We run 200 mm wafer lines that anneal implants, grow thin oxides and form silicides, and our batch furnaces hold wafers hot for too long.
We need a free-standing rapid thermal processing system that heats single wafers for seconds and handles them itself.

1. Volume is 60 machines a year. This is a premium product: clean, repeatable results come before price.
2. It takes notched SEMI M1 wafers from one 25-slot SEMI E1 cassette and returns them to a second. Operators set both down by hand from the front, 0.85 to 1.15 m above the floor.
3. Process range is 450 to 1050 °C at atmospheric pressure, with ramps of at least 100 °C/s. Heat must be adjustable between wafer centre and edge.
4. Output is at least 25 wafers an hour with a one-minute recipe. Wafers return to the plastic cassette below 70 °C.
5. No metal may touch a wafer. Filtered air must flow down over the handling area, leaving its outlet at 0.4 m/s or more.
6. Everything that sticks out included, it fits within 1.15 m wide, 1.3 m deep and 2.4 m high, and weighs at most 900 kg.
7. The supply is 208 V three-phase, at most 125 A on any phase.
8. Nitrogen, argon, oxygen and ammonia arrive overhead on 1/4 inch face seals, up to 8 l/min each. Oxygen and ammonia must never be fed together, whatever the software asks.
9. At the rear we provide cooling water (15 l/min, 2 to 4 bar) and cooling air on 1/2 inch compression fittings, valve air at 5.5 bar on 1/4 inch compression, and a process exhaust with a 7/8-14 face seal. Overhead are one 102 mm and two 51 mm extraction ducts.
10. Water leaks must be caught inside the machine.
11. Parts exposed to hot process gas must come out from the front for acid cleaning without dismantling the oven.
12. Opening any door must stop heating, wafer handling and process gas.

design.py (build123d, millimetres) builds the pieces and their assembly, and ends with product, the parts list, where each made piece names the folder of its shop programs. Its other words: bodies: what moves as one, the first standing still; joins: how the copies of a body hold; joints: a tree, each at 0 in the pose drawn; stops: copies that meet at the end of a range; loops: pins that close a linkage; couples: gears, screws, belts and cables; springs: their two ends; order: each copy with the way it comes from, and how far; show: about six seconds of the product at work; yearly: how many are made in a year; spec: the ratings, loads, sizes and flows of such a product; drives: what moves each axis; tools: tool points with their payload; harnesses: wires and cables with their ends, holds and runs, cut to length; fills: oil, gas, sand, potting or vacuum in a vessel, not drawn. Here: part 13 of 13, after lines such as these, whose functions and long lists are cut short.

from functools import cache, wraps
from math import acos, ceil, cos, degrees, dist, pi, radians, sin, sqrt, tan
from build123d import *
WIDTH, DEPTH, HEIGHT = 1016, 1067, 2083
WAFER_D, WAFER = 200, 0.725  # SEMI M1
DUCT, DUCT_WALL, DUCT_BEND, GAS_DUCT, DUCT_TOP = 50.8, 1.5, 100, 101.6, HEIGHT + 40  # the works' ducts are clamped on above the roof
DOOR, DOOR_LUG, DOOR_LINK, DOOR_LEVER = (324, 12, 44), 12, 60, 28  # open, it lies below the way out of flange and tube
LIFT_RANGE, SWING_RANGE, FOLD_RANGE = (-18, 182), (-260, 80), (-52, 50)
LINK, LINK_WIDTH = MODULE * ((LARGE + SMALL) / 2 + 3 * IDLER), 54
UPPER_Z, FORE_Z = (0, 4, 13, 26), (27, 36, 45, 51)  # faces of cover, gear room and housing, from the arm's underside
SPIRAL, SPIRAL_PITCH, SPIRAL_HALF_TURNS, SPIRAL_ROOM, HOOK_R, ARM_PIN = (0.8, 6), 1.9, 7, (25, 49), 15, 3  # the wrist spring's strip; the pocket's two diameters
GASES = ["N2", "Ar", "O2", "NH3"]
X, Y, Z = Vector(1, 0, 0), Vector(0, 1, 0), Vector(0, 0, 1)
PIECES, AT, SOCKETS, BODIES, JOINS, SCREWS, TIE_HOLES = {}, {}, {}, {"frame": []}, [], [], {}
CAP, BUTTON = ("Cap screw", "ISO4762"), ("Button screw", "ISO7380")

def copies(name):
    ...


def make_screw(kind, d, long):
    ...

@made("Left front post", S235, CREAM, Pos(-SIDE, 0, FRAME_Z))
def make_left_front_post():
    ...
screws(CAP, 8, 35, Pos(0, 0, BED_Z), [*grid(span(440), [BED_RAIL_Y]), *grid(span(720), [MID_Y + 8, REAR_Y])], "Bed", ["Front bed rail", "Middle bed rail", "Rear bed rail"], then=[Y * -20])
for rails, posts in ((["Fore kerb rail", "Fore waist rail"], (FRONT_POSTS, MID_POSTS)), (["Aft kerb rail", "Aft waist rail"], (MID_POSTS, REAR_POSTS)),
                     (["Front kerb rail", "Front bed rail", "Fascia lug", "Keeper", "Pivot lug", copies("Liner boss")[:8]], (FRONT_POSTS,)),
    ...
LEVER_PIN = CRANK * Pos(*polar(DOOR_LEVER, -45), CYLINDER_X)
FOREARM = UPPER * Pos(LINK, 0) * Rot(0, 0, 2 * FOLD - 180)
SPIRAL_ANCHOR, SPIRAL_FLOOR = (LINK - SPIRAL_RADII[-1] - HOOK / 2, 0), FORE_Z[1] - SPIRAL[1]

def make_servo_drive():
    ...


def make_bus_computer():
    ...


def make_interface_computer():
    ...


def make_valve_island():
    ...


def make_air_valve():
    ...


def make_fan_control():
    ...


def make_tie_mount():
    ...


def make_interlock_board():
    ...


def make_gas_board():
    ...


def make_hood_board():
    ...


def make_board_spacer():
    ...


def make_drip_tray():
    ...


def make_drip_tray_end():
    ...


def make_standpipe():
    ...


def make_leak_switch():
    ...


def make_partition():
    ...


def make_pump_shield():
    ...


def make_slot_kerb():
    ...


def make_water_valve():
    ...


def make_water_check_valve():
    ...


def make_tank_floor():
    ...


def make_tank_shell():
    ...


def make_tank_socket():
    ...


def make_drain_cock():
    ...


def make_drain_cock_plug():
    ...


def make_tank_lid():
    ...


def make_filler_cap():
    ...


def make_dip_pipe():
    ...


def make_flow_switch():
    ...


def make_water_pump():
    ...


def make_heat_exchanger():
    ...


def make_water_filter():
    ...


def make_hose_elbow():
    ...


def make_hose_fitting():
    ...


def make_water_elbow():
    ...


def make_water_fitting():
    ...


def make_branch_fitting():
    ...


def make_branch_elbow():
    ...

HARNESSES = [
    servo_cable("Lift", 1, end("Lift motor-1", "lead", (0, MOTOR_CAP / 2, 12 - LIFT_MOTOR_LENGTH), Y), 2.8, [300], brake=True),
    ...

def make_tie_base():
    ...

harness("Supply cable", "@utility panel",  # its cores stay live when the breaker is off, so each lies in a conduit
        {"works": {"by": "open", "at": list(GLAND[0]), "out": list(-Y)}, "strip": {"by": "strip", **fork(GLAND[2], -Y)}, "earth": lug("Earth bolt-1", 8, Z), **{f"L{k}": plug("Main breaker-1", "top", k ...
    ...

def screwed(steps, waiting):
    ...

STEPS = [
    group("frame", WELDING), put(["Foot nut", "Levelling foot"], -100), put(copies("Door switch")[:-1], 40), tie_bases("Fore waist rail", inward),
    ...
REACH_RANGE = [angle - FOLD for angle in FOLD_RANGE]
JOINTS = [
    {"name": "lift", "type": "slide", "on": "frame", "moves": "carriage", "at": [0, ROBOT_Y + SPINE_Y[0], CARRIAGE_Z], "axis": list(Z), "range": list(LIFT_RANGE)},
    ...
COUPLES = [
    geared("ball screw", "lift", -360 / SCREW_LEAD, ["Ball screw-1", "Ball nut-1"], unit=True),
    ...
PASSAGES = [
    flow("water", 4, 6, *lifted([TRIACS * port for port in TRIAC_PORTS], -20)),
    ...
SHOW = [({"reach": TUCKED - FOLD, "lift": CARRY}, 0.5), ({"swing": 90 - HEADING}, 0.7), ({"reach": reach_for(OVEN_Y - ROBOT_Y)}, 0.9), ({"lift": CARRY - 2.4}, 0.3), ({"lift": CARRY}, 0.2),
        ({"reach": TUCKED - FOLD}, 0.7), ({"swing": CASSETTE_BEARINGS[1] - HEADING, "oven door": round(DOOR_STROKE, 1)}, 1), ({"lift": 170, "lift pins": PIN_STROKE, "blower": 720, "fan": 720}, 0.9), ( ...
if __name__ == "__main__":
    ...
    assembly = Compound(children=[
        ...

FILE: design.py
        *[place * make_servo_drive() for place in AT["Servo drive"]],  # Servo drive
        AT["Bus computer"][0] * make_bus_computer(),  # Bus computer-1
        AT["Interface computer"][0] * make_interface_computer(),  # Interface computer-1
        AT["Valve island"][0] * make_valve_island(),  # Valve island-1
        AT["Air valve"][0] * make_air_valve(),  # Air valve-1
        AT["Fan control"][0] * make_fan_control(),  # Fan control-1
        *[place * make_tie_mount() for place in AT["Tie mount"]],  # Tie mount
        AT["Interlock board"][0] * make_interlock_board(),  # Interlock board-1
        AT["Gas board"][0] * make_gas_board(),  # Gas board-1
        AT["Hood board"][0] * make_hood_board(),  # Hood board-1
        *[place * make_board_spacer() for place in AT["Board spacer"]],  # Board spacer
        *[place * make_screw(CAP, 8, 16) for place in AT["Cap screw M8x16"]],  # Cap screw M8x16
        AT["Drip tray"][0] * make_drip_tray(),  # Drip tray-1
        *[place * make_drip_tray_end() for place in AT["Drip tray end"]],  # Drip tray end
        *[place * make_standpipe() for place in AT["Standpipe"]],  # Standpipe
        AT["Leak switch"][0] * make_leak_switch(),  # Leak switch-1
        AT["Partition"][0] * make_partition(),  # Partition-1
        AT["Pump shield"][0] * make_pump_shield(),  # Pump shield-1
        AT["Slot kerb"][0] * make_slot_kerb(),  # Slot kerb-1
        AT["Water valve"][0] * make_water_valve(),  # Water valve-1
        AT["Water check valve"][0] * make_water_check_valve(),  # Water check valve-1
        AT["Tank floor"][0] * make_tank_floor(),  # Tank floor-1
        AT["Tank shell"][0] * make_tank_shell(),  # Tank shell-1
        *[place * make_tank_socket() for place in AT["Tank socket"]],  # Tank socket
        AT["Drain cock"][0] * make_drain_cock(),  # Drain cock-1
        AT["Drain cock plug"][0] * make_drain_cock_plug(),  # Drain cock plug-1
        AT["Tank lid"][0] * make_tank_lid(),  # Tank lid-1
        AT["Filler cap"][0] * make_filler_cap(),  # Filler cap-1
        AT["Dip pipe"][0] * make_dip_pipe(),  # Dip pipe-1
        AT["Flow switch"][0] * make_flow_switch(),  # Flow switch-1
        AT["Water pump"][0] * make_water_pump(),  # Water pump-1
        AT["Heat exchanger"][0] * make_heat_exchanger(),  # Heat exchanger-1
        AT["Water filter"][0] * make_water_filter(),  # Water filter-1
        *[place * make_hose_elbow() for place in AT["Hose elbow"]],  # Hose elbow
        *[place * make_hose_fitting() for place in AT["Hose fitting"]],  # Hose fitting
        *[place * make_water_elbow() for place in AT["Water elbow"]],  # Water elbow
        *[place * make_water_fitting() for place in AT["Water fitting"]],  # Water fitting
        *[place * make_branch_fitting() for place in AT["Branch fitting"]],  # Branch fitting
        AT["Branch elbow"][0] * make_branch_elbow(),  # Branch elbow-1
        *[place * make_screw(CAP, 6, 80) for place in AT["Cap screw M6x80"]],  # Cap screw M6x80
        *[place * make_tie_base() for place in AT["Tie base"]],  # Tie base
    ])

# Supplies, all from 208 V three-phase, 125 A, through the mains gland, the main breaker with its lockable handle, and the line filter:
#   contactor, branch fuses, distributor, ten triac modules: 28 lamps in ten zones, 7.2 A each on a ramp and 4.7 A on a hold, fired by the firing board
#   breaker 1 and the 3 kVA transformer, both secondaries earthed: DC supplies, pump contactor with the water pump, and blower at 208 V on breakers 2, 3 and 4;
#   the computers at 120 V on breaker 5
#   DC supply 48 V 480 W and the drive contactor: three servo drives, each with one cable for motor and encoder; the lift's carries its brake too
#   DC supply 24 V 240 W and breaker 6: safety relay, the four boards, valves (gases, air dump, oven door, lift pins, cooling air, water), cabinet fan, ion bar, signs,
#   tower lamps, key switches. The bus computer feeds and reads flow controllers, pyrometer, calibrating thermocouple, wafer sensor and cassette sensors.
# The safety relay watches both stop buttons and, apart from them, the eleven door and cover switches, each on two channels. Its two outputs in series feed
# the drive contactor, the dump valve with the valves of oven door and lift pins, and, through the interlock board's relays (leak, level, flow, wall thermostat,
# cooling air), the lamps' contactor. The mirror contacts of both contactors lie in the reset loop, and one that fails to open trips the main breaker.
# A leak or a low tank stops the pump and shuts the works' water off.
# The gas board is fed behind the safety relay and the tube's pressure switch. It allows neither gas nor lamps without draught in the gas box,
# oxygen, ammonia and lamps only while the oven door is shut, and never oxygen and ammonia together.
product = {
    "name": "Rapid thermal processor",
    "yearly": 60,
    "pieces": PIECES,
    "bodies": BODIES,
    "joins": JOINS,
    "joints": JOINTS,
    "stops": [*({"joint": "lift", "at": end, "between": ["Carriage-1", buffer]} for end, buffer in zip(LIFT_RANGE, copies("Lift buffer"))),
              *({"joint": "swing", "at": end, "between": ["Swing stop pin-1", "Swing buffer-1"]} for end in SWING_RANGE),
              *({"joint": "reach", "at": end, "between": ["Reach stop pin-1", "Forearm-1"]} for end in REACH_RANGE)],
    "loops": [{"between": ["cylinder rod", "door crank"], "at": list(LEVER_PIN.position), "axis": list(X)},
              *[{"between": [name, "oven door"], "at": list((place * Pos(DOOR_LINK, 0)).position), "axis": list(X)} for name, place in zip(("left door link", "right door link"), AT["Door link"])]],
    "couples": COUPLES,
    "springs": [{"copy": "Wrist spring-1", **{end: [body, list((FOREARM * Pos(*at, FORE_Z[1] - 2.5)).position)] for end, body, at in (("from", "forearm", SPIRAL_ANCHOR), ("to", "hand", (LINK + HOOK_R, 0)))}}],
    "drives": [{"joint": "lift", "by": ["Lift motor-1", "Lift motor shaft-1"], "rated": 360, "peak": 1000, "speed": 200, "brake": True},
               {"joint": "swing", "by": ["Swing motor-1", "Swing motor shaft-1"], "rated": 3.4, "peak": 10, "speed": 180},
               {"joint": "reach", "by": ["Reach motor-1", "Reach motor shaft-1"], "rated": 3.4, "peak": 10, "speed": 180, "with": "swing"},
               {"joint": "oven door", "by": ["Cylinder barrel-1", "Cylinder rod-1"], "rated": 370, "peak": 440, "speed": 80},
               {"joint": "lift pins", "by": ["Pin cylinder-1", "Pin cylinder rod-1"], "rated": 75, "peak": 95, "speed": 20},
               {"joint": "blower", "by": ["Blower case-1", "Blower wheel-1"], "rated": 0.6, "peak": 0.9, "speed": 15000},
               {"joint": "fan", "by": ["Fan case-1", "Fan wheel-1"], "rated": 0.008, "peak": 0.015, "speed": 17000}],
    "tools": [{"on": "Blade-1", "at": list(AT["Wafer"][0].position), "payload_kg": 0.1}],
    "harnesses": HARNESSES,
    "fills": [{"in": "Tank shell-1", "of": "water", "litres": 4.5}],
    "order": screwed(sum(STEPS, []), list(SCREWS))[0],
    "show": [{"move": move, "seconds": seconds} for move, seconds in SHOW],
    "spec": {"size": [WIDTH, None, DUCT_TOP], "grams": 816000,  # with the water of the inner loop, without cassettes
             "volts": 208, "watts": 45000, "wafer": WAFER_D, "range_c": [400, 1200], "bar": 4,
             "mates": [["Wafer-1", "wafer 200"], *[[copy, "face seal 1/4 female"] for copy in copies("Gas inlet")], ["Exhaust outlet-1", "face seal 1/2 male"], ["Flow controller-1", "MFC foot"],
                       ["Blade-1", "wafer pocket 200", list(AT["Wafer"][0].position), list(Z)]],  # its ledge is two short arcs, since the blade passes between a cassette's shelves and the oven's pins
             "wetted": ["Gas manifold-1", "Gas pipe-1", "Gas connector-1", "Quartz tube-1", "Wafer tray-1", "Oven flange-1", "Oven door-1", "Exhaust block-1", "Exhaust pipe-1"],
             "meets": GASES,
             "flows": PASSAGES},
}
